**Kick-off: three-pole fuse base for 60 mm busbars**

Panel builders want to protect a 63 A three-phase branch straight off the busbars, in as little bar length as possible. We will make a three-pole D02 fuse base for them, 100,000 a year. It ships without fuse links, gauge rings and screw caps.

**It must fit**
- Three horizontal flat copper bars at 60 mm centres, 12 mm wide and either 5 or 10 mm thick.
- D02 links, 15.3 x 36 mm, with their gauge rings.
- E18 caps up to 23.5 mm across, which need their thread 20 to 25 mm in front of the bar. Tightened to 1 Nm, a cap presses its link with about 250 N.
- Identical neighbours at 36 mm pitch.

**Targets**
- Length 180 mm at most; 40 mm in front of the bars' front face and 35 mm behind it.
- 130 g at most, because bar supports carry long rows.
- On and off the bars from the front, with 30 N at most by hand and 10 mm of free height above.
- Copper cables of 1.5 to 25 mm², tightened to 3 Nm. A 63 A branch uses 16 mm², 7.4 mm over the insulation. All three cables leave downwards within the base's own width.
- 400 V AC and 6 kV impulse in an indoor switchboard: 5.5 mm clearance and 6.3 mm creepage.
- 10 W at most for the whole base at 63 A, without links.
- Finger-safe from the front (IP20) with caps in. Links are changed without tools.
- Any plastic to V-0.
- Works cost below 4.50 euros.

**Our means**
We have moulding, press, machining and assembly shops. Regular suppliers cover technical ceramics, die castings, turned parts, springs, extrusions, heat treatment, plating, printing and fasteners.

## Design

## What the brief asks of 36 mm

Sizes run X across from the middle, Y along the base and Z forward from the bars' front face. The closed end (Y = 0) points up in service and the cable outlet (Y = 160) points down.

Three load cases matter:

- **Cap:** 250 N per pole pushes the link back and pulls the thread forward, for years.
- **Terminal:** 3 Nm on an M5 screw gives about 3 / (0.2 x 0.005) = 3 kN.
- **Handling:** the base is pushed on, lifted off and rewired by hand.

## Where the current and the cap's force go

The link can land on a separate contact clamped to the bar, or on the bar itself. A separate contact adds a joint, a clamp and heat in every pole. I let the link land on the bar. The cap's force then closes a loop: cap, link, bar, hook, body, contact, cap. The price is a plastic hook under lasting load.

## Finding room for three terminals

| Layout | At the brief's limits | Verdict |
|---|---|---|
| One column below the last socket | Wells span 145 mm; three 9 mm terminals and two 5.5 mm gaps add 38: 183 mm | Too long |
| Two rows below the last socket | Strips of 120 and 60 mm at 20 mm² add 180 x 20 x 0.0085 = 31 g of brass | Too heavy |
| Between the sockets | Short strips; cables pass beside the wells | Chosen |

The socket axes lie at X = -2.5. The wells are cut flat at X = 8.5, which leaves a cable channel 9.3 to 9.5 mm wide, or 7.7 mm in its front part, beside the cover's apron. Centred sockets would leave 7.0 mm, too little for a 7.4 mm cable.

The terminals slant 30 degrees into the channel. The third contact is turned round, so its terminal lies inboard. Unturned, its pocket would reach Y = 174, and the end wall with its cover catch would use up the 180 mm.

## Hanging on two bar thicknesses

Screwed clamps would add pieces and tightening work. Three moulded hooks and a latch need neither. Each hook's throat is 10.3 mm deep for 10 mm bars. A clip-on spacer narrows it to 5.3 mm for 5 mm bars, which is cheaper than a second body mould.

The 35 mm allowed behind the bars' front face lets the hook's arm be 11.2 mm deep. The post that carries it is a U of 72 mm² with a section modulus of 132 mm³. Loaded at the hook's tip, 11.6 mm away, it sees 250 x 11.6 / 132 + 250 / 72 = 25 MPa. I estimate 40 MPa in the rounded throat.

The hook reaches 8.1 mm past its root, which sets the lift for removal. A square latch nose, 1.1 mm high, springs in under the first bar with about 0.6 mm of play for pitch errors. A second tongue presses a pad on the last bar, so the base stays where it is put.

## A thread and a terminal from one strip

A turned ring with a joined-on terminal costs more and adds a joint. One brass strip, 2.5 mm thick, forms a single E18 turn, two screw ears and an 8 mm wide tail. The thread's crest is 17.2 mm across and catches an 18.5 mm cap by 0.65 mm in radius.

The tail steps back 10 mm. Level with the ring, the screw head would end at 20.5 + 2.5 + 14 + 3.3 = 40.3 mm, outside the limit before any cover. Stepped back, it ends at 30.3 mm.

The terminal is a steel cage round the tail. The screw's tip bears on the tail and draws the cage forward, so the cable is squeezed against the tail's rear face. The cage opens 7.3 mm and shuts fully. A moulded keeper lies 0.5 mm over the screw head, so undoing the screw drives the cage open.

## Keeping fingers and poles apart

The two terminals that share a field have only 3.6 mm between their cages. A barrier 3 mm thick at its root parts them and rises to Z = 30.

The cover snaps on at both ends and laps the body with two aprons, one beside the cables and one at the outer side. The terminal mouths are 7.6 mm wide.

## Materials and processes at 100,000 a year

Ceramic would stand the heat, but it can't spring, so latch, brake and keepers would become extra pieces. It is also much denser. Polyamide takes up moisture and grows, which a 36 mm pitch doesn't forgive. PBT with glass stays stable and still flexes about 1%.

| Piece | Count | Material | Process | What it asks of the shape |
|---|---|---|---|---|
| Body | 1 | PBT-GF30 V0 | Injection moulding, slides at both ends | 0.5 degree draft; hooks cored through the wells, keepers through the back plate |
| Cover | 1 | PC V0 | Injection moulding, two halves | Slots over the barbs |
| Spacer | 3 | PBT-GF30 V0 | Injection moulding, two halves | Even walls, draft both ways from half height |
| Contact | 3 | Brass C260, nickel-plated | Progressive die, thread formed round a mandrel | One thickness, 2 mm inner bend radius |
| Cage | 3 | Steel DC01, case-hardened, zinc-plated | Folded in a progressive die, then tapped | Lapped ends give the thread its length |

Bought parts are three M5 x 14 cheese-head screws (ISO 7048, 8.8, Z2) and six 2.9 x 13 thread-forming screws.

## Assembly into the body, from the front

1. Snap the spacers onto the hooks through the wells.
2. Slide a cage onto each contact's tail and start its screw.
3. Press the three sets into the body; the keepers spring over the screw heads.
4. Drive two screws through each contact.
5. Snap on the cover.

## Check against the brief

| Target | Verdict |
|---|---|
| 36 mm pitch | Met at 36.0 nominal, with no side gap; the moulds must stay on the minus side |
| Length, front, back | Met: 160 of 180, 36 of 40 and 30 of 35 mm |
| 130 g | **Missed:** the pieces come to about 154 g, as the specification states; body and cages must lose at least 24 g, to be worked out against 250 N and 3 Nm |
| Both bar thicknesses | Met: gaps of 10.3 and 5.3 mm |
| D02 link, E18 cap | Met: narrowest passage 16.2 mm, thread crest at Z = 20.0 to 23.5, cover opening at least 24.2 mm. Four ribs, 16.2 mm across, are to hold the gauge ring; their grip is to be tested with real rings |
| 250 N from the cap | Not shown yet: 25 MPa nominal in the hook, an estimated 40 MPa in its throat; creep at working heat to be worked out, lasting contact pressure to be tested warm |
| 10 mm free height | Met: 8.1 mm lift |
| 30 N by hand | To be tested; estimate 11 N to press the latch aside, to which the brake's push and friction must still be added. **Missed** in a row, where removal also needs a screwdriver, to take the cover off first |
| 1.5 to 25 mm², 3 Nm | Opening met for stranded conductors: 7.3 mm, against at most 6.6 mm at 25 mm² (IEC 60228). **Missed** for flexible ones, which can reach 7.8 mm: cage and mouth must open wider, unless the buyer rules them out. Clamping and torque to be tested |
| Cables within own width | Met for three of 16 mm²: staggered, they need 21.6 mm of depth. A full end wall on the cover would leave 21.5 mm; cut back 1 mm at the outlet, it leaves 22.5 mm. **Missed** for three of 25 mm², which need 9 mm of free bar alongside; question to the buyer: is that allowed, as 63 A takes 16 mm²? |
| Clearance and creepage | Laid out for 5.5 and 6.3 mm; creepage to be measured along the surfaces, clearance to be tested at 6 kV |
| 10 W | To be tested. Brass: 63² x 0.062 x 0.03 / 15 = 0.5 W a pole; joints estimated at 1.5 W; about 6 W in all, below the 9 W in the specification |
| IP20 | To be tested with the finger probe |
| Links without tools | Met: the cap unscrews by hand |
| V-0 | V-0 grades are chosen, but the rating depends on thickness: the suppliers' certificates must cover the thinnest walls, such as the body's 0.9 mm lips |
| 4.50 euros | Not costed; the sum is due before release. Strip contacts, folded cages, a snap-on cover and one body for both bars serve it |

Weak spots that must go:

- In a row, the latch's tab is reached only with the cover off. It must reach out through the cover, by a slot that keeps fingers out. At the cover's floor a longer tab swings about 5 mm; its bending and the slot's length are to be worked out.
- The tab has no stop, so a rough hand can overbend it, and a broken latch can let the base off live bars. The body needs a stop for it; its place is to be worked out, as the plate is cut away round the tongue.
- Nothing guards the gap behind a raised cage. The terminal ships open and must be opened before a wire goes in. A wire in the gap stays loose and can start a fire: the cage needs a tongue that shuts it while rising. Its room, 5.5 mm clear of the bars and of the next cage's tongue, is to be worked out.

The model that follows has none of these changes yet, and all of them hold up its release. To do next:

1. Guard the terminals and protect the latch.
2. Free the tab, then shed the weight.
3. Get the buyer's answer on 25 mm².

design.py (build123d, millimetres) builds the pieces and their assembly, and ends with product, the parts list, where each made piece names the folder of its shop programs. Its other words: bodies: what moves as one, the first standing still; joins: how the copies of a body hold; joints: a tree, each at 0 in the pose drawn; after: joints that move first; holds_by: the pair that keeps a setting, or hand, or load; stops: copies that meet at the end of a range; couples: gears, screws, belts and cables; order: each copy with the way it comes from, and how far; show: about six seconds of the product at work; stands: false if it is held, hung or bolted down; mounted: what a wall, door or bench holds; comes_out: pulls right out; part_of: the larger machine; limbs: a latch, tab or flap that bends as part of its piece; yearly: how many are made in a year; spec: the ratings, loads, sizes and flows of such a product; tools: tool points with their payload.

FILE: design.py
from math import cos, radians, sin, tan

from build123d import *


# Body, cover and poles are laid out with X across, Y along the base and Z forward from the bars' front face.
LENGTH, WIDTH, FRONT, BACK = 160, 36, 36, 30
DRAFT, PLAY, WALL, CORNER = 0.5, 0.2, 1.5, 1
SLACK = 0.3  # where the tolerances of two mouldings add up

# 60 mm busbar system, flat bars 12 x 5 or 12 x 10; the shields leave no way in for wider ones
PITCH, BAR_W, BAR_THIN, BAR_THICK = 60, 12, 5, 10
AXIS_X, FIRST_Y = -2.5, 21
POLES = [(AXIS_X, FIRST_Y + i * PITCH) for i in range(3)]
FIELDS = [(x, y + PITCH / 2) for x, y in POLES[:2]]
BAR_EDGE = (BAR_W + PLAY) / 2

# Contact: one turn of E18 (IEC 60269-3), for a cap thread of 18.5 / 16.8 x 3
CONTACT_T, CONTACT_Z, RING_R = 2.5, 20.5, 12.3
RING_FLAT = 11.5  # straight sides leave room for the cover's aprons
THREAD_R, THREAD_PITCH, THREAD_ARC, CREST, FLANK_R, ROOT_R = 8.6, 3, 350, 0.5, 9.8, 11
# the thread's flank: radius, height over the strip's middle, share of the lead
FLANK = [(THREAD_R, CREST / 2, 1), (FLANK_R, CONTACT_T / 2, 0.75), (ROOT_R, CONTACT_T / 2, 0), (ROOT_R + SLACK, CONTACT_T / 2, 0)]
SLANT = 30  # the terminals open at this slant into the cable channel
TURNS = [SLANT, SLANT, SLANT + 180]  # the last contact is turned round, so that its terminal lies inboard
SLIT_ANGLE, SLIT_W, SLIT_END, LOBE_R = -45 - SLANT, 2.6, 11.5, 5
FIX_ANGLE, FIX_R, FIX_HOLE, EAR_R = 58 - SLANT, 15, 3.1, 3.7
TAIL_W, TAIL_DROP, TAIL_BEND, RELIEF_R = 8, 10, 2, 0.8  # 20 mm2 for 63 A
SERRATION, SERRATION_PITCH = 0.3, 2

# Lift terminal for 1.5 to 25 mm2 at 3 Nm (IEC 60999)
CAGE_T, CAGE_L, CAGE_BEND, LAP_GAP, LIFT = 2, 9, 1, 0.05, 7.3
CAGE_IN_W, CAGE_IN_H = TAIL_W + 2 * PLAY, LIFT + CONTACT_T + 3 * PLAY
CAGE_W, CAGE_H = CAGE_IN_W + 2 * CAGE_T, CAGE_IN_H + 3 * CAGE_T + LAP_GAP
INNER_LAP, OUTER_LAP = 3.4, 5  # how far each end reaches past the screw's axis
CAGE_X, CAGE_Y, CAGE_Z = 13.5, 18, CONTACT_Z - TAIL_DROP - LIFT - CAGE_T
LEG_X, TAIL_END = CAGE_X - CAGE_L / 2 - TAIL_BEND / 2 - CONTACT_T, CAGE_X + CAGE_L / 2
SCREW_D, SCREW_PITCH, SCREW_L, HEAD_D, HEAD_H = 5, 0.8, 14, 8.5, 3.3
SCREW_Z = CONTACT_Z + CONTACT_T - TAIL_DROP + SCREW_L
RECESS_Z2, RECESS_Z1 = (5, 2.3, 1, 3), (2.9, 1.4, 0.7, 1.6)  # ISO 4757: across the wings, core, wing width, depth
FIX_D, FIX_L, FIX_HEAD_D, FIX_HEAD_H = 2.9, 13, 5.5, 2.4
SEATS = [Pos(*pole) * Rot(0, 0, turn) for pole, turn in zip(POLES, TURNS)]
POCKETS = [seat * Pos(CAGE_X, CAGE_Y) for seat in SEATS]
MOUTH_WAYS = 1, 1, -1  # the last cable enters behind its tail's root, the others at the tip

# Body
PLATE, SPINE_X, END_X, END_T = 2, (-16.4, 10), (-16, 7.5), 2.5
COVER_Z, GRILLE_Z = 23.5, 20
LIP_T, LIP_Z = 0.9, 27  # lips lap the cover's end walls
WELL_R, BORE_R, BORE_Z = 12.4, 10, 16
SEAT_R, SEAT_Z, SEAT_RIB = 8.1, 8, 2.6  # four ribs grip the D02 gauge ring, round a link of 15.3 x 36
BOSS_R, PILOT_D, PILOT_DEEP, BOSS_CORE_D, BOSS_CORE_Z = 3.2, 2.4, 11.5, 3.2, 7
# Beside a neighbour the channel holds three cables of 16 mm2, the size for 63 A; three of 25 mm2 need 9 mm of free bar beside it.
CHANNEL_X, FENCE_T, FENCE_Z = 8.5, 1.3, 19.3
FENCES = [(6.8, WALL, 15), (4.8, 51, 74), (4.8, 127, 134)]  # inner face, start, end
SIDE_WALL_Y, SIDE_T, TIE, TIE_AT = (7, 48), 1.2, 3.2, (-14.2, 121.2)  # a tie joins the last pocket to the side wall
POCKET_X, POCKET_Y, POCKET_WALL = CAGE_L / 2 + SLACK, CAGE_W / 2 + SLACK + PLAY, 2.5  # its free wall takes the screw's torque
MOUTH_W, MOUTH_L, CHEEK_L, LINTEL_Z = 7.6, 9, 15, (12, 14)
BARRIER_L, BARRIER_T, BARRIER_Z = 16, 3, 30
WEB_X, WEB_Y, WEB_CORE_AT, CORE_D = (7, 16), 5.5, (9.5, 9.1), 2.4  # a cored web ties each pocket to its boss and well
KEEPER_W, KEEPER_X, KEEPER_Z, KEEPER_TOP, KEEPER_LEAD = 4, 3.2, SCREW_Z + HEAD_H + PLAY + SLACK, 32.2, (1.3, 1)
HOOD_X, HOOD_Y, HOOD_CORE_AT, HOOD_CORE_Z = (1, 10.3), (150, 158.6), (2.9, 156.3), 12.5
SHIELDS_Y, FLANGE_T, FLANGE_DEEP = [(0, 38.5), (73.4, 98.8), (133.4, LENGTH)], 1.2, 11
FOOT_RIB, HEAD_RIB, POST_Z = 6.5, 3.5, 4
VENT_PITCH, VENT_W, VENT_DEEP, VENT_Z = 6.2, 1.8, 2.6, (-7, 11)
VENTS_X = [(i - 2.5) * VENT_PITCH for i in range(6)]
GAP_X, TONGUE_X = (8.7, VENTS_X[5] + VENT_W / 2), (10.6, VENTS_X[5] - VENT_W / 2)
TIP_X = SPINE_X[1] + VENT_W, TONGUE_X[1]
# each tongue: its bar, tip and root
LATCH, BRAKE = (POLES[0][1], 11.5, SHIELDS_Y[0][1]), (POLES[2][1], 136.5, LENGTH)
TIP_GAP, FLUTE_W, FLUTE_DEEP, FINGER_L, FINGER_R = 1, 0.9, 0.6, 4.5, 0.8
NOSE, NOSE_LAND, NOSE_L, NOSE_PLAY = 1.1, 0.5, 2.5, 0.5  # the play takes up errors in the pitch of bars and hooks
LATCH_RELIEF, LATCH_R, DOUBLER_X, DOUBLER_T = 0.7, 1.5, (7.5, 17.6), 1.8
TAB_X, TAB_Z, BRAKE_H, BRAKE_Y = (9.7, 11.8), 16.5, 0.9, (2, 6)
HOOK_W, HOOK_DEEP, HOOK_TIP, HOOK_HEEL, HOOK_WALL, THROAT_R = 10, 21.5, 2, 15.6, 3.2, 1.5
WING_X, WING_Y, WING_DEEP = 11.5, (-10, -6.4), 16
THROAT = BAR_THICK + SLACK
SPACER_H, SPACER_FACE, SPACER_ARM, SPACER_BARB, SPACER_SLIT, KEY, LEAD_IN = 6, 2.5, 1.2, 0.7, 1, 1.6, 0.8
SPACER_Y = HOOK_TIP - SPACER_H / 2

# Cover
RIM, FLOOR_Z = 1.3, 32
OUTLET_CUT = 1  # three staggered cables of 16 mm2 need 21.6 mm in front of the back plate
COLLAR_Z, COLLAR_R, OPENING_R, SKIRT_R, SKIRT_GAP = 35, 13.5, 12.2, 16.8, 14.6
NOTCH_W, NOTCH_H = 6, 2.6
APRON_T, APRON_IN, APRON_Z, SIDE_APRON_Z = 1.2, 2.4, 18.5, 15.5
PAD_X, PAD_L, PAD_Z, GROOVE = 10.3, 21, 34, 0.8
SLOT_W, SLOT_IN, STUB_X = 9, 4, -10.5
CATCHES = [Pos(0, 0), Pos(AXIS_X, LENGTH) * Rot(0, 0, 180)]
CATCH_W, CATCH_T, CATCH_NECK, CATCH_Z, BARB, BARB_LEAD = 6, 1.2, 1.9, 8, 0.9, 2.8


def span(x0, x1, y0, y1, mode=Mode.ADD):
    """A rectangle by its edges, in the open sketch."""
    Polygon((x0, y0), (x1, y0), (x1, y1), (x0, y1), align=None, mode=mode)


def level(z):
    return Plane.XY.offset(z)


def rib(x0, x1, y0, y1, root, tip, corner=0):
    """A block that narrows by the draft from its root to its tip."""
    with BuildPart() as block:
        with BuildSketch() as outline:
            Rectangle(x1 - x0, y1 - y0)
            if corner:
                fillet(outline.vertices(), corner)
        extrude(amount=abs(tip - root), taper=DRAFT)
    return Pos((x0 + x1) / 2, (y0 + y1) / 2, root) * Rot(180 * (tip < root), 0, 0) * block.part


def pin(radius, root, tip):
    """A round pin that narrows by the draft from its root to its tip."""
    height = abs(tip - root)
    cone = Solid.make_cone(radius, radius - height * tan(radians(DRAFT)), height)
    return Pos(0, 0, root) * Rot(180 * (tip < root), 0, 0) * cone


def hook():
    """It opens toward the cable outlet and bears on the back of the bar, behind the link"""
    inner = HOOK_W / 2 - HOOK_WALL
    with BuildPart() as part:
        # wings lead the cap's pull into the well's wall on both sides
        with BuildSketch(Plane.XZ):
            Polygon((-WING_X, 0), (-inner, -WING_DEEP), (inner, -WING_DEEP), (WING_X, 0), align=None)
        extrude(amount=HOOK_HEEL)
        add(rib(-WIDTH, WIDTH, *WING_Y, 0, -HOOK_DEEP), mode=Mode.INTERSECT)
        add(rib(-HOOK_W / 2, HOOK_W / 2, -HOOK_HEEL, HOOK_TIP, 0, -HOOK_DEEP))
        add(rib(-HOOK_W, HOOK_W, -BAR_EDGE, BAR_W, 0, -THROAT), mode=Mode.SUBTRACT)
        add(rib(-inner, inner, -2 * HOOK_HEEL, BAR_W, -HOOK_DEEP, -THROAT - HOOK_WALL), mode=Mode.SUBTRACT)
        add(rib(-inner, inner, -2 * HOOK_HEEL, -BAR_EDGE - HOOK_WALL, -HOOK_DEEP, 0), mode=Mode.SUBTRACT)
        with BuildSketch(level(-THROAT)), Locations((0, SPACER_Y)):
            Rectangle(KEY + SLACK, KEY + SLACK)
        extrude(amount=-HOOK_WALL, mode=Mode.SUBTRACT)
        chamfer(part.edges().filter_by(Axis.X).sort_by(Axis.Y)[-1], LEAD_IN)
        # a round groove eases the throat's corner and clears the bar's edge
        add(rib(-HOOK_W, HOOK_W, -BAR_EDGE, 2 * THROAT_R + SLACK - BAR_EDGE, 0, -THROAT - THROAT_R), mode=Mode.SUBTRACT)
        fillet(part.faces().sort_by_distance((0, THROAT_R - BAR_EDGE, -THROAT - THROAT_R))[0].edges().filter_by(Axis.X), THROAT_R)
    return part.part


def vents(y):
    """The row of slots through the end plate at y."""
    low = VENT_Z[0] if y else PLATE
    with BuildPart() as slots:
        with Locations(*[(x, y, (low + VENT_Z[1]) / 2) for x in VENTS_X]):
            Box(VENT_W, 2 * VENT_DEEP, VENT_Z[1] - low)
    return slots.part


def flange_slots():
    """The latch's side slots, where they run on into its flange and end round."""
    _, _, root = LATCH
    slots = [rib(*sorted(sides), root - 2 * WALL, root, 0, -FINGER_L) for sides in zip(GAP_X, TONGUE_X)]
    return [slot.fillet(FINGER_R, slot.edges().filter_by(Axis.Y).group_by(Axis.Z)[0]) for slot in slots]


def catch_window():
    """The window behind the ledge that a cover catch grips."""
    return rib(-CATCH_W / 2 - SLACK, CATCH_W / 2 + SLACK, PLATE, SLOT_IN + CATCH_T, 0, CATCH_Z)


def bore():
    """A well's stepped bore. It is flat toward the channel, where the wall is cut down to clear the thread."""
    flat = CHANNEL_X - AXIS_X - SIDE_T
    with BuildPart() as room:
        add(pin(ROOT_R, CONTACT_Z, BORE_Z))
        add(pin(BORE_R, BORE_Z, 0))
        add(rib(-WELL_R, flat, -WELL_R, WELL_R, CONTACT_Z, 0), mode=Mode.INTERSECT)
        add(rib(0, WELL_R, -WELL_R / 2, WELL_R / 2, CONTACT_Z, FENCE_Z))
    return room.part


def hood():
    """It wraps the last contact's ear at the cable outlet, and carries the end plate's lip round to the cover's apron"""
    with BuildPart() as part:
        add(rib(*HOOD_X, *HOOD_Y, PLATE, LIP_Z))
        add(rib(0, HOOD_X[1] - APRON_T, POLES[2][1], HOOD_Y[1] - CORNER, LIP_Z, CONTACT_Z), mode=Mode.SUBTRACT)
    return part.part


def keeper():
    """A finger whose lip snaps over a terminal screw's head, so that undoing the screw drives the cage open"""
    with BuildPart() as part:
        add(rib(KEEPER_X - PLAY, POCKET_X + WALL - PLAY / 2, -KEEPER_W / 2, KEEPER_W / 2, LINTEL_Z[1], KEEPER_TOP))
        chamfer(part.edges().group_by(Axis.Z)[-1].sort_by(Axis.X)[0], *KEEPER_LEAD, reference=part.faces().sort_by(Axis.Z)[-1])
    return part.part


def keeper_window():
    """The window behind a keeper's lip."""
    return rib(KEEPER_X - 2 * SLACK, POCKET_X + SLACK, -KEEPER_W / 2 - SLACK, KEEPER_W / 2 + SLACK, 0, KEEPER_Z)


def mouth_window():
    """The window behind the lintel that carries a keeper across a terminal's mouth."""
    return rib(KEEPER_X + CORNER, POCKET_X + WALL + SLACK, -MOUTH_W / 2, MOUTH_W / 2, 0, LINTEL_Z[0])


def hood_window():
    """The room that the cables keep behind the hood."""
    return Rot(90, 0, 0) * rib(CHANNEL_X, TONGUE_X[0], PLATE / 2, APRON_Z, -LENGTH, SLACK - HOOD_Y[0])


def make_body():
    half, guide, side = WIDTH / 2, CATCH_W / 2 + PLAY / 2, SPINE_X[0] - AXIS_X
    mouth, leg = MOUTH_W / 2, TAIL_W / 2 + SLACK
    with BuildPart() as body:
        # back plate, widened to a shield over each bar
        with BuildSketch():
            span(*SPINE_X, 0, LENGTH)
            for y0, y1 in SHIELDS_Y:
                span(-half, half, y0, y1)
        extrude(amount=PLATE)
        # end shields behind the bars, with ribs along their edges
        for y in (0, LENGTH - PLATE):
            add(rib(-half, half, y, y + PLATE, 0, -BACK))
        for x in (-half, half - WALL):
            add(rib(x, x + WALL, 0, FOOT_RIB, 0, -BACK))
            add(rib(x, x + WALL, LENGTH - HEAD_RIB, LENGTH, 0, -BACK))
        # flanges between the bars; the first is thicker where the latch roots
        for y in (SHIELDS_Y[0][1] - FLANGE_T, SHIELDS_Y[1][0], SHIELDS_Y[1][1] - FLANGE_T, SHIELDS_Y[2][0]):
            add(rib(-half, half, y, y + FLANGE_T, 0, -FLANGE_DEEP))
        add(rib(*DOUBLER_X, SHIELDS_Y[0][1] - DOUBLER_T, SHIELDS_Y[0][1], 0, -FLANGE_DEEP))
        # wells, screw bosses and hooks
        with Locations(*POLES):
            add(pin(WELL_R, PLATE, CONTACT_Z))
            add(hook())
            with PolarLocations(FIX_R, 2, SLANT + FIX_ANGLE):
                add(pin(BOSS_R, PLATE, CONTACT_Z))
        # terminal pockets, with cheeks that lead the cable in
        with Locations(*POCKETS):
            add(rib(-POCKET_X - WALL, POCKET_X + WALL, -POCKET_Y - WALL, POCKET_Y + POCKET_WALL, PLATE, CONTACT_Z))
        with Locations(*SEATS):
            add(rib(*WEB_X, WEB_Y, CAGE_Y - POCKET_Y - PLAY, PLATE, CONTACT_Z))
            add(Pos(*WEB_CORE_AT) * pin(CORE_D / 2, CONTACT_Z, BOSS_CORE_Z), mode=Mode.SUBTRACT)
        with Locations(*POCKETS[:2]):
            add(rib(0, MOUTH_L, -mouth - WALL, mouth + WALL, PLATE, FENCE_Z))
        add(POCKETS[2] * rib(-CHEEK_L, 0, mouth - SLACK, mouth + WALL, PLATE, FENCE_Z))
        # fences and side walls close the gaps between the wells; all that faces the channel is cut flat
        for x, start, end in FENCES:
            add(rib(x, x + FENCE_T, start, end, PLATE, FENCE_Z))
        for _, y in POLES:
            add(rib(SPINE_X[0], SPINE_X[0] + SIDE_T, y + SIDE_WALL_Y[0], min(y + SIDE_WALL_Y[1], LENGTH - WALL), PLATE, CONTACT_Z))
        with Locations(*POLES):
            add(rib(side, -SEAT_R, SIDE_WALL_Y[0], SIDE_WALL_Y[0] + WALL, PLATE, CONTACT_Z))
        with Locations(*POLES[:2]):
            add(rib(side, -SEAT_R, SIDE_WALL_Y[1] - WALL, SIDE_WALL_Y[1], PLATE, CONTACT_Z))
        add(Pos(*TIE_AT) * rib(-TIE / 2, TIE / 2, -TIE / 2, TIE / 2, PLATE, CONTACT_Z))
        add(rib(CHANNEL_X, WIDTH, 0, LENGTH, CONTACT_Z, PLATE), mode=Mode.SUBTRACT)
        # the room for each cage and tail, a mouth too narrow for a fingertip, and a springy keeper over the screw's head
        for pocket, way in zip(POCKETS, MOUTH_WAYS):
            add(pocket * rib(*sorted((0, way * WIDTH / 2)), -mouth, mouth, CONTACT_Z, CAGE_Z + CAGE_T), mode=Mode.SUBTRACT)
        with Locations(*POCKETS):
            add(rib(-POCKET_X, POCKET_X, -POCKET_Y, POCKET_Y, CONTACT_Z, CAGE_Z), mode=Mode.SUBTRACT)
            add(rib(LEG_X - CAGE_X - CORNER, 0, -leg, leg, CONTACT_Z, CONTACT_Z - TAIL_DROP - PLAY), mode=Mode.SUBTRACT)
            add(rib(0, POCKET_X + 2 * WALL, -mouth, mouth, CONTACT_Z, LINTEL_Z[1]), mode=Mode.SUBTRACT)
            add(keeper())
        with Locations(*POCKETS[:2]):
            add(rib(POCKET_X, POCKET_X + WALL, -leg, leg, *LINTEL_Z))
            add(mouth_window(), mode=Mode.SUBTRACT)
        with Locations(*POCKETS):
            add(keeper_window(), mode=Mode.SUBTRACT)
        # a tall barrier parts the two terminals that lie side by side
        with Locations(Pos(*FIELDS[1]) * Rot(0, 0, SLANT)):
            add(rib(-BARRIER_L / 2, BARRIER_L / 2, -BARRIER_T / 2, BARRIER_T / 2, CAGE_Z, BARRIER_Z, CORNER))
        # end plates with their lips; a grille closes the cable channel at the foot, and it stays open at the head
        for y, lip in ((0, RIM + PLAY / 2), (LENGTH - END_T, LENGTH - RIM - PLAY / 2 - LIP_T)):
            add(rib(*END_X, y, y + END_T, PLATE, COVER_Z))
            add(rib(END_X[0] + PLAY, END_X[1] - PLAY, lip, lip + LIP_T, COVER_Z, LIP_Z))
        add(rib(-half, half, 0, PLATE, PLATE, GRILLE_Z))
        add(rib(GAP_X[1], half, *SHIELDS_Y[0], PLATE, POST_Z))
        add(hood())
        add(hood_window(), mode=Mode.SUBTRACT)
        add(Pos(*HOOD_CORE_AT) * pin(CORE_D / 2, CONTACT_Z, HOOD_CORE_Z), mode=Mode.SUBTRACT)
        # bores, gauge ring seats and screw holes
        with Locations(*POLES):
            add(bore(), mode=Mode.SUBTRACT)
            with PolarLocations(0, 4, 45):
                add(rib(SEAT_R, ROOT_R, -SEAT_RIB / 2, SEAT_RIB / 2, 0, SEAT_Z))
            with PolarLocations(FIX_R, 2, SLANT + FIX_ANGLE):
                add(pin(PILOT_D / 2, CONTACT_Z, CONTACT_Z - PILOT_DEEP), mode=Mode.SUBTRACT)
                add(pin(BOSS_CORE_D / 2, 0, BOSS_CORE_Z), mode=Mode.SUBTRACT)
        # a ledge for each cover catch, between two guides
        with Locations(*CATCHES):
            add(rib(-guide - PLAY, guide + PLAY, WALL, SLOT_IN - PLAY / 2, PLATE, CATCH_Z + PLATE))
            for x in (-guide - RIM, guide):
                add(rib(x, x + RIM, WALL, SLOT_IN + CATCH_T, PLATE, LIP_Z))
            add(catch_window(), mode=Mode.SUBTRACT)
        for y in (0, LENGTH):
            add(vents(y), mode=Mode.SUBTRACT)
        # two fluted tongues lie over the outer bars
        add(flange_slots(), mode=Mode.SUBTRACT)
        for bar, tip, root in (LATCH, BRAKE):
            with BuildSketch():
                span(*GAP_X, tip - TIP_GAP, root)
                span(*TONGUE_X, bar + BAR_EDGE, root, Mode.SUBTRACT)
                span(*TIP_X, tip, bar + BAR_EDGE, Mode.SUBTRACT)
            extrude(amount=PLATE, mode=Mode.SUBTRACT)
            with BuildSketch(level(PLATE)):
                for x in (TIP_X[0], TIP_X[1] - FLUTE_W):
                    span(x, x + FLUTE_W, tip, bar + BAR_EDGE)
            extrude(amount=-FLUTE_DEEP, mode=Mode.SUBTRACT)
        # the latch's square nose locks behind the first bar's edge; tilting its tab lifts it free
        bar, _, root = LATCH
        edge, heel, (inner, outer) = bar + BAR_EDGE + NOSE_PLAY, root - DOUBLER_T, TONGUE_X
        with BuildSketch(Plane.YZ.offset(inner)):
            Polygon((edge, 0), (edge, -NOSE), (edge + NOSE_LAND, -NOSE), (edge + NOSE_L, 0), align=None)
        extrude(amount=outer - inner)
        with BuildSketch(Plane.YZ.offset(inner)) as relief:
            Polygon((edge + NOSE_L, 0), (heel, 0), (heel - LATCH_RELIEF * tan(radians(DRAFT)), LATCH_RELIEF),
                    (edge + NOSE_L + 2 * LATCH_RELIEF, LATCH_RELIEF), align=None)
            fillet(relief.vertices().group_by(Axis.Y)[-1].sort_by(Axis.X)[0], LATCH_R)
        extrude(amount=outer - inner, mode=Mode.SUBTRACT)
        fillet(body.edges().filter_by(Axis.X).sort_by_distance((inner + CORNER, heel, LATCH_RELIEF))[0], LATCH_R)
        add(rib(*TAB_X, bar + BAR_EDGE, edge + NOSE_L, 0, TAB_Z))
        # the brake's pad presses on the last bar, so that the base stays where it is put
        with BuildSketch(Plane.YZ.offset(TIP_X[0])), Locations((BRAKE[0], 0)):
            Polygon((BRAKE_Y[0], 0), (BRAKE_Y[0] + WALL, -BRAKE_H), (BRAKE_Y[1] - WALL, -BRAKE_H), (BRAKE_Y[1], 0), align=None)
        extrude(amount=TIP_X[1] - TIP_X[0])
    return body.part


def collar():
    """The guard round a screw cap, with a sloping skirt on either side."""
    under, lean = FLOOR_Z - WALL, (COLLAR_Z - COVER_Z) * tan(radians(DRAFT))
    with BuildPart() as part:
        with BuildSketch(Plane.XZ):
            Polygon((COLLAR_R - lean, FLOOR_Z), (SKIRT_R, FLOOR_Z), (COLLAR_R - lean, COLLAR_Z), align=None)
        revolve()
        with BuildSketch(level(FLOOR_Z)):
            Rectangle(SKIRT_GAP, PITCH)
            span(-WIDTH, RIM / 2 - WIDTH / 2 - AXIS_X, -SKIRT_R, SKIRT_R)
        extrude(amount=FRONT - FLOOR_Z, mode=Mode.SUBTRACT)
        with BuildSketch(Plane.XZ):
            Polygon((OPENING_R - lean, COVER_Z), (COLLAR_R - lean, COVER_Z), (COLLAR_R, under), (COLLAR_R, FLOOR_Z),
                    (COLLAR_R - lean, COLLAR_Z), (OPENING_R, COLLAR_Z), align=None)
        revolve()
        # notches clear the heads of the contact screws
        with PolarLocations(COLLAR_R, 2, SLANT + FIX_ANGLE):
            add(rib(-NOTCH_W / 2, NOTCH_W / 2, -NOTCH_W / 2, NOTCH_W / 2, COVER_Z, COVER_Z + NOTCH_H), mode=Mode.SUBTRACT)
    return part.part


def catch():
    """A barbed arm behind a slot, through which a screwdriver levers it free"""
    under, grip, lean = FLOOR_Z - WALL, CATCH_Z - SLACK, PLAY
    with BuildPart() as part:
        with BuildSketch(Plane.YZ):
            Polygon((SLOT_IN, grip), (SLOT_IN - BARB, grip), (SLOT_IN - BARB, grip - BARB), (SLOT_IN + lean, grip - BARB_LEAD),
                    (SLOT_IN + CATCH_T - lean, grip - BARB_LEAD), (SLOT_IN + CATCH_NECK, COVER_Z),
                    (SLOT_IN + 2 * CATCH_T - lean, COVER_Z), (SLOT_IN + 2 * CATCH_T, under), (SLOT_IN + lean, under), align=None)
        extrude(amount=CATCH_W, both=True)
        add(rib(-CATCH_W / 2, CATCH_W / 2, 0, 2 * SLOT_IN, under, 0), mode=Mode.INTERSECT)
    return part.part


def cover_hollows():
    """The room behind the floor, and behind each label field."""
    inner, under = WIDTH / 2 - RIM, FLOOR_Z - WALL
    return [rib(-inner, inner, RIM, LENGTH - RIM, COVER_Z, under),
            *[rib(-inner + PLAY, PAD_X - WALL, y + WALL - PAD_L / 2, y + PAD_L / 2 - WALL, under, PAD_Z - WALL) for _, y in FIELDS]]


def make_cover():
    half, inner, under = WIDTH / 2, WIDTH / 2 - RIM, FLOOR_Z - WALL
    with BuildPart() as cover:
        add(rib(-half, half, 0, LENGTH, COVER_Z, FRONT))
        add(rib(-inner, inner, RIM, LENGTH - RIM, FRONT, FLOOR_Z), mode=Mode.SUBTRACT)
        # raised label fields, each split by a groove
        with Locations(*[(0, y) for _, y in FIELDS]):
            add(rib(-inner - CORNER, PAD_X, -PAD_L / 2, PAD_L / 2, FLOOR_Z, PAD_Z, CORNER))
            add(rib(-inner + PLAY, PAD_X + WALL, -GROOVE / 2, GROOVE / 2, PAD_Z, PAD_Z - GROOVE / 2), mode=Mode.SUBTRACT)
        add(cover_hollows(), mode=Mode.SUBTRACT)
        # the end wall is cut back where the cables leave
        add(rib(HOOD_X[1], WIDTH, LENGTH - 2 * RIM, LENGTH + RIM, COVER_Z, COVER_Z + OUTLET_CUT), mode=Mode.SUBTRACT)
        # two aprons lap the body's walls, and shut the contacts off from fingers and from the cables
        add(rib(-half, -inner, APRON_IN, LENGTH - APRON_IN, COVER_Z, SIDE_APRON_Z))
        add(rib(HOOD_X[1] - APRON_T, HOOD_X[1], END_T + PLAY, HOOD_Y[0] - PLAY, under, APRON_Z))
        with Locations(*POLES):
            add(pin(OPENING_R + PLAY, FLOOR_Z, COVER_Z + CORNER), mode=Mode.SUBTRACT)
        with BuildSketch(level(under)):
            with Locations(*POLES):
                Circle(COLLAR_R)
            with Locations(*CATCHES):
                span(-SLOT_W / 2, SLOT_W / 2, WALL, SLOT_IN + PLAY)
        extrude(amount=WALL, mode=Mode.SUBTRACT)
        with Locations(*POLES):
            add(collar())
            # a web ties the collar to the near wall
            add(rib(-inner - AXIS_X - PLAY, -OPENING_R - PLAY, -SLOT_W / 2, SLOT_W / 2, under, COVER_Z))
        with Locations(*CATCHES):
            add(catch())
        add(rib(STUB_X, STUB_X + CATCH_T, RIM, SLOT_IN, FLOOR_Z, PAD_Z))
    return cover.part


def make_spacer():
    """Narrows a hook to 5 mm bars. It lies with the bar's side at y = 0 and the hook toward +y."""
    thick, side = BAR_THICK - BAR_THIN, HOOK_W / 2
    grip = thick + HOOK_DEEP - THROAT + SLACK
    with BuildPart() as spacer:
        with BuildSketch():
            span(0, side + SPACER_ARM, 0, SPACER_FACE)
            span(0, KEY, 0, thick)
            span(KEY + SPACER_SLIT, side, 0, thick)
            Polygon((side, 0), (side + SPACER_ARM, 0), (side + SPACER_ARM, grip + WALL), (side + PLAY, grip + WALL),
                    (side - SPACER_BARB, grip + 2 * PLAY), (side - SPACER_BARB, grip), (side, grip), align=None)
            mirror(about=Plane.YZ)
        extrude(amount=SPACER_H / 2, taper=DRAFT)
        chamfer(spacer.edges().group_by(Axis.Z)[-1].sort_by(Axis.Y)[0], LEAD_IN)
        mirror(about=Plane.XY)
        with Locations((0, thick)):
            Box(KEY, 2 * WALL, KEY)
    return spacer.part


def thread_turn(section):
    """One right-hand turn that opens at the slit. Each corner of the section: radius, height, share of the lead."""
    rise = THREAD_PITCH * THREAD_ARC / 360
    rails = [Pos(0, 0, z - share * rise / 2) * (Edge.make_helix(share * THREAD_PITCH, share * rise, r) if share else
                                                Edge.make_circle(r, start_angle=0, end_angle=THREAD_ARC)) for r, z, share in section]
    flanks = [Face.make_surface_from_curves(a, b) for a, b in zip(rails, rails[1:] + rails[:1])]
    ends = [Face(Wire.make_polygon([rail @ end for rail in rails])) for end in (0, 1)]
    return Rot(0, 0, SLIT_ANGLE + 180 - THREAD_ARC / 2) * Solid(Shell(flanks + ends))


def contact_outline():
    """The ring with its two ears, the lobe that bridges the slit, and the neck up to the tail."""
    low, high, bend = CAGE_Y - TAIL_W / 2, CAGE_Y + TAIL_W / 2, LEG_X - TAIL_BEND
    y = RING_FLAT * sin(radians(SLANT))
    with BuildSketch() as plate:
        Circle(RING_R)
        SlotCenterToCenter(2 * FIX_R, 2 * EAR_R, rotation=FIX_ANGLE)
        with PolarLocations(SLIT_END, 1, SLIT_ANGLE):
            Circle(LOBE_R)
        Polygon((-WIDTH, y), (bend - CORNER, y), (bend - CORNER, low), (bend, low), (bend, high), (-WIDTH, high), align=None)
        corners = [v for v in plate.vertices() if abs(v.Y - y) > PLAY and abs(Vector(v).length - RING_R) < PLAY]
        fillet([*corners, plate.vertices().sort_by_distance((bend - CORNER, low))[0]], RELIEF_R)
        Rectangle(2 * RING_FLAT, PITCH, rotation=-SLANT, mode=Mode.INTERSECT)
    return plate.sketch


def tail_profile():
    """The tail steps back into the cage"""
    with BuildSketch() as profile:
        with BuildLine():
            leg, mid = LEG_X + CONTACT_T / 2, CONTACT_T / 2
            FilletPolyline((CORNER, mid), (leg, mid), (leg, mid - TAIL_DROP), (TAIL_END, mid - TAIL_DROP), radius=TAIL_BEND + mid)
        trace(line_width=CONTACT_T)
    return profile.sketch


def tail_coining():
    """What the die presses out of the tail's clamping face: round edges that nest in the cage, serrations and a lead-in"""
    with BuildPart() as coined:
        with BuildSketch(Plane.YZ.offset(LEG_X)), Locations((CAGE_Y, -TAIL_DROP)):
            Rectangle(CAGE_IN_W, CAGE_BEND - PLAY, align=(Align.CENTER, Align.MIN))
            RectangleRounded(TAIL_W, CONTACT_T, CAGE_BEND - PLAY, align=(Align.CENTER, Align.MIN), mode=Mode.SUBTRACT)
        extrude(amount=TAIL_END - LEG_X)
        with BuildSketch(Plane.XZ.offset(-CAGE_Y)):
            for x, deep in [*((CAGE_X + i * SERRATION_PITCH, SERRATION) for i in (-1, 0, 1)), (TAIL_END, CORNER)]:
                Polygon((x - deep, -TAIL_DROP), (x + deep, -TAIL_DROP), (x, deep - TAIL_DROP), align=None)
        extrude(amount=CAGE_IN_W / 2, both=True)
    return coined.part


def make_contact():
    mid = CONTACT_T / 2
    with BuildPart() as contact:
        with BuildSketch():
            add(contact_outline())
            Circle(ROOT_R + PLAY, mode=Mode.SUBTRACT)
            with PolarLocations(FIX_R, 2, FIX_ANGLE):
                Circle(FIX_HOLE / 2, mode=Mode.SUBTRACT)
        extrude(amount=CONTACT_T)
        add(thread_turn([(r, mid - z, k) for r, z, k in FLANK] + [(r, mid + z, k) for r, z, k in FLANK[::-1]]))
        with BuildSketch(), PolarLocations(SLIT_END / 2, 1, SLIT_ANGLE):
            SlotCenterToCenter(SLIT_END, SLIT_W)
        extrude(amount=2 * THREAD_PITCH, both=True, mode=Mode.SUBTRACT)
        with BuildSketch(Plane.XZ.offset(-CAGE_Y)):
            add(tail_profile())
        extrude(amount=TAIL_W / 2, both=True)
        fillet(contact.edges().filter_by(Axis.Z).group_by(Axis.X)[-1], CORNER)
        add(tail_coining(), mode=Mode.SUBTRACT)
    return contact.part


def make_cage():
    """A strip folded to a box; its ends lap at the front and are tapped M5 together"""
    x, low = (CAGE_W - CAGE_T) / 2, CAGE_T / 2
    lap, top = CAGE_IN_H + 1.5 * CAGE_T, CAGE_H - CAGE_T / 2
    with BuildPart() as cage:
        with BuildSketch(Plane.YZ):
            with BuildLine():
                FilletPolyline((INNER_LAP, lap), (-x, lap), (-x, low), (x, low), (x, top), (-OUTER_LAP, top),
                               radius=CAGE_BEND + CAGE_T / 2)
            trace(line_width=CAGE_T)
        extrude(amount=CAGE_L / 2, both=True)
        with Locations((0, 0, CAGE_H)):
            Hole(SCREW_D / 2, 3 * CAGE_T)
    return cage.part


def cross_recess(across, core, wing, deep):
    """Four wings round a cone, sunk from z = 0"""
    with BuildPart() as recess:
        Cone(wing / 2, (across + core) / 4, deep, align=(Align.CENTER, Align.CENTER, Align.MAX))
        for plane in (Plane.XZ, Plane.YZ):
            with BuildSketch(plane):
                Polygon((-across / 2, 0), (-core / 2, -deep), (core / 2, -deep), (across / 2, 0), align=None)
            extrude(amount=wing / 2, both=True)
    return recess.part


def make_terminal_screw():
    """Cheese-head screw ISO 7048, M5 x 14"""
    with BuildPart() as screw:
        with BuildSketch(Plane.XZ) as profile:
            span(0, SCREW_D / 2, -SCREW_L, 0)
            span(0, HEAD_D / 2, 0, HEAD_H)
            fillet(profile.vertices().group_by(Axis.X)[-1], SCREW_PITCH / 2)
            chamfer(profile.vertices().group_by(Axis.Y)[0].sort_by(Axis.X)[-1], SCREW_PITCH / 2)
        revolve()
        add(Pos(0, 0, HEAD_H) * cross_recess(*RECESS_Z2), mode=Mode.SUBTRACT)
    return screw.part


def make_contact_screw():
    """Pan-head screw for plastics, 2.9 x 13."""
    with BuildPart() as screw:
        with BuildSketch(Plane.XZ) as profile:
            Polygon((0, -FIX_L), (0.1 * FIX_D, -FIX_L), (FIX_D / 2, 0.8 * FIX_D - FIX_L), (FIX_D / 2, 0), (0, 0), align=None)
            span(0, FIX_HEAD_D / 2, 0, FIX_HEAD_H)
            fillet(profile.vertices().group_by(Axis.Y)[-1].sort_by(Axis.X)[-1], FIX_HEAD_H / 2)
        revolve()
        add(Pos(0, 0, FIX_HEAD_H) * cross_recess(*RECESS_Z1), mode=Mode.SUBTRACT)
    return screw.part


UPRIGHT = Rot(90, 0, 0)
SOCKETS = [UPRIGHT * Pos(*pole) for pole in POLES]
TERMINALS = [UPRIGHT * pocket for pocket in POCKETS]
FIXINGS = [UPRIGHT * seat * Rot(0, 0, FIX_ANGLE + turn) * Pos(FIX_R, 0, CONTACT_Z + CONTACT_T) for seat in SEATS for turn in (0, 180)]

if __name__ == "__main__":
    body, cover, spacer, contact, cage = make_body(), make_cover(), make_spacer(), make_contact(), make_cage()
    terminal_screw, contact_screw = make_terminal_screw(), make_contact_screw()
    assembly = Compound(children=[
        UPRIGHT * body,  # Body-1
        UPRIGHT * cover,  # Cover-1
        *[socket * Pos(0, SPACER_Y, -BAR_THIN - SLACK) * Rot(-90, 0, 0) * spacer for socket in SOCKETS],  # Spacer
        *[UPRIGHT * seat * Pos(0, 0, CONTACT_Z) * contact for seat in SEATS],  # Contact
        *[place * Pos(0, 0, CAGE_Z) * cage for place in TERMINALS],  # Cage
        *[place * Pos(0, 0, SCREW_Z) * terminal_screw for place in TERMINALS],  # Terminal screw
        *[place * contact_screw for place in FIXINGS],  # Contact screw
    ])

FORWARD, NUMBERS = [0, -1, 0], (1, 2, 3)
CLOSED, FLEX, COVER_OFF = 360 * LIFT / SCREW_PITCH, 4.2, 100
CAP_FORCE = 250  # newtons, from a screw cap tightened to 1 Nm
LATCH_FLEX, BRAKE_FLEX, KEEPER_FLEX = 9, 4, 5.1
CATCH_NAMES = "foot catch", "head catch"


def terminal_joints(n):
    # the screw turns in place between the tail and its keeper
    at = list((TERMINALS[n - 1] * Pos(0, 0, CAGE_Z + CAGE_H)).position)
    return [{"name": f"screw {n}", "type": "hinge", "on": "base", "moves": f"screw {n}", "at": at, "axis": [0, 1, 0], "range": [0, CLOSED]},
            {"name": f"cage {n}", "type": "slide", "on": "base", "moves": f"cage {n}", "at": at, "axis": FORWARD, "range": [0, LIFT]}]


def catch_limb(name, place):
    corners = [(place * Pos(*corner)).position for corner in ((-CATCH_W, WALL, 0), (CATCH_W, 2 * SLOT_IN, COVER_Z - PLAY))]
    return {"name": name, "of": "Cover-1", "box": [list(map(min, *corners)), list(map(max, *corners))], "range": [0, FLEX],
            "at": list((UPRIGHT * place * Pos(0, SLOT_IN + CATCH_T / 2, COVER_Z)).position), "axis": list(place.x_axis.direction)}


def tongue_limb(name, flex, inner, top, bar, tip, root):
    # a bar presses the tongue aside; the finger behind its root bends with it
    return {"name": name, "of": "Body-1", "box": [[inner - PLAY, tip - PLAY, -2 * NOSE], [TONGUE_X[1] + PLAY, root - PLATE, top + PLAY]],
            "at": [sum(TONGUE_X) / 2, -PLATE / 2, root - PLATE], "axis": [-1, 0, 0], "range": [0, flex]}


def keeper_limb(n):
    pocket, place = POCKETS[n - 1], TERMINALS[n - 1]
    box = (pocket * keeper()).bounding_box()
    return {"name": f"keeper {n}", "of": "Body-1", "box": [list(box.min + (0, 0, PLAY)), list(box.max + (0, 0, PLAY))], "range": [0, KEEPER_FLEX],
            "at": list((place * Pos(POCKET_X + WALL / 2, 0, LINTEL_Z[1] + PLAY)).position), "axis": list(place.y_axis.direction)}


def pole_steps(n):
    turn = radians(TURNS[n - 1])
    return [{"group": f"pole {n}", "steps": [{"put": [f"Contact-{n}"]},
                                             {"put": [f"Cage-{n}"], "from": [cos(turn), 0, sin(turn)], "travel": 2 * CAGE_L},
                                             {"put": [f"Terminal screw-{n}"], "from": FORWARD, "travel": SCREW_L}]},
            {"put": [f"@pole {n}"], "from": FORWARD, "travel": FRONT}]


GREY = "#cfd0cc plastic"
product = {
    "name": "Three-pole D02 fuse base for 60 mm busbars",
    "yearly": 100000,
    "pieces": {
        "Body": {"folder": "body", "material": "PBT-GF30 V0", "finish": GREY},
        "Cover": {"folder": "cover", "material": "PC V0", "finish": GREY},
        "Spacer": {"folder": "spacer", "material": "PBT-GF30 V0", "finish": GREY},
        "Contact": {"folder": "contact", "material": "brass C260", "finish": "nickel"},
        "Cage": {"folder": "cage", "material": "steel DC01", "finish": "zinc steel",
                 "threads": [{"male": False, "d": SCREW_D, "pitch": SCREW_PITCH, "from": [0, 0, CAGE_H], "to": [0, 0, CAGE_T + CAGE_IN_H]}]},
        "Terminal screw": {"bought": f"cheese-head screw ISO 7048 M{SCREW_D}x{SCREW_L} 8.8 Z2", "material": "steel", "finish": "zinc steel",
                           "threads": [{"male": True, "d": SCREW_D, "pitch": SCREW_PITCH, "from": [0, 0, -SCREW_L], "to": [0, 0, -2 * SCREW_PITCH]}]},
        "Contact screw": {"bought": f"TAPPING {FIX_D}x{FIX_L}"},
    },
    "bodies": {"base": ["Body-1"], "cover": ["Cover-1"],
               **{f"cage {n}": [f"Cage-{n}"] for n in NUMBERS}, **{f"screw {n}": [f"Terminal screw-{n}"] for n in NUMBERS}},
    # the spacers stay on for 5 mm bars and are unclipped for 10 mm bars
    "joins": [[f"Spacer-{n}", "Body-1", "snap"] for n in NUMBERS],
    "joints": [{"name": "cover", "type": "slide", "on": "base", "moves": "cover", "at": [0, -COVER_Z, LENGTH / 2], "axis": FORWARD, "range": [0, COVER_OFF],
                "comes_out": True, "after": dict.fromkeys(CATCH_NAMES, FLEX), "holds_by": ["Cover-1", "Body-1"]},
               *[joint for n in NUMBERS for joint in terminal_joints(n)]],
    "limbs": [*map(catch_limb, CATCH_NAMES, CATCHES), *map(keeper_limb, NUMBERS),
              tongue_limb("foot latch", LATCH_FLEX, TAB_X[0], TAB_Z, *LATCH), tongue_limb("brake", BRAKE_FLEX, TONGUE_X[0], PLATE, *BRAKE)],
    "couples": [{"follows": f"cage {n}", "drive": f"screw {n}", "ratio": SCREW_PITCH / 360, "between": [f"Cage-{n}", f"Terminal screw-{n}"]} for n in NUMBERS],
    "stops": [{"joint": f"cage {n}", "at": at, "between": [f"Cage-{n}", other]} for n in NUMBERS for at, other in ((0, "Body-1"), (LIFT, f"Contact-{n}"))],
    "order": [{"put": ["Body-1"]},
              {"put": [f"Spacer-{n}" for n in NUMBERS], "from": FORWARD, "travel": FRONT + BACK},
              *[step for n in NUMBERS for step in pole_steps(n)],
              {"put": [f"Contact screw-{n + 1}" for n in range(len(FIXINGS))], "from": FORWARD, "travel": 2 * FIX_L},
              {"put": ["Cover-1"], "from": FORWARD, "travel": FRONT}],
    "show": [{"move": {"foot latch": LATCH_FLEX}, "seconds": 0.3}, {"move": {"foot latch": 0}, "seconds": 0.2},
             {"move": dict.fromkeys(CATCH_NAMES, FLEX), "seconds": 0.3}, {"move": {"cover": COVER_OFF}, "seconds": 1.2},
             {"move": {f"screw {n}": CLOSED for n in NUMBERS}, "seconds": 3},
             {"move": {"cover": 0}, "seconds": 1.2}, {"move": dict.fromkeys(CATCH_NAMES, 0), "seconds": 0.2}],
    "stands": False, "mounted": ["Body-1"], "part_of": "60 mm busbar system",
    # IP20 holds in front of the bars with the cover on and the caps in; the system's own covers shield the bars
    "spec": {"size": [WIDTH, FRONT + BACK, LENGTH], "grams": 154,
             "volts": 400, "amps": 63, "hz": 50, "ka": 50, "bil_kv": 6, "watts_lost": 9, "cooling": "AN", "ip": 20,
             "mates": [["Body-1", "busbars 12x10 at 60"], ["Spacer-2", "busbar 12x5"], ["Body-1", "D02"], *[[f"Contact-{n}", "E18"] for n in NUMBERS]],
             # the caps are loosened first; the latch's tab stands clear of the cables, and in a row it is reached with the cover off
             "swap": {"pull": [0, 0, -1], "grip": "Body-1", "release": "foot latch", "live": False, "tools": True},
             "work": [{"drive": "screw 1", "by": "hand", "out": "cage 1", "travel": LIFT}],
             # the cap's force is spread round the whole thread, and over the spacer's face
             "loads": [{"on": "Contact-2", "newtons": CAP_FORCE, "way": FORWARD, "at": [AXIS_X, -CONTACT_Z, POLES[1][1]]},
                       {"on": "Spacer-2", "newtons": CAP_FORCE, "way": [0, 1, 0], "at": [AXIS_X, BAR_THIN + SLACK, POLES[1][1] + SPACER_Y]},
                       {"joint": "screw 1", "newton_metres": 3}]},
}
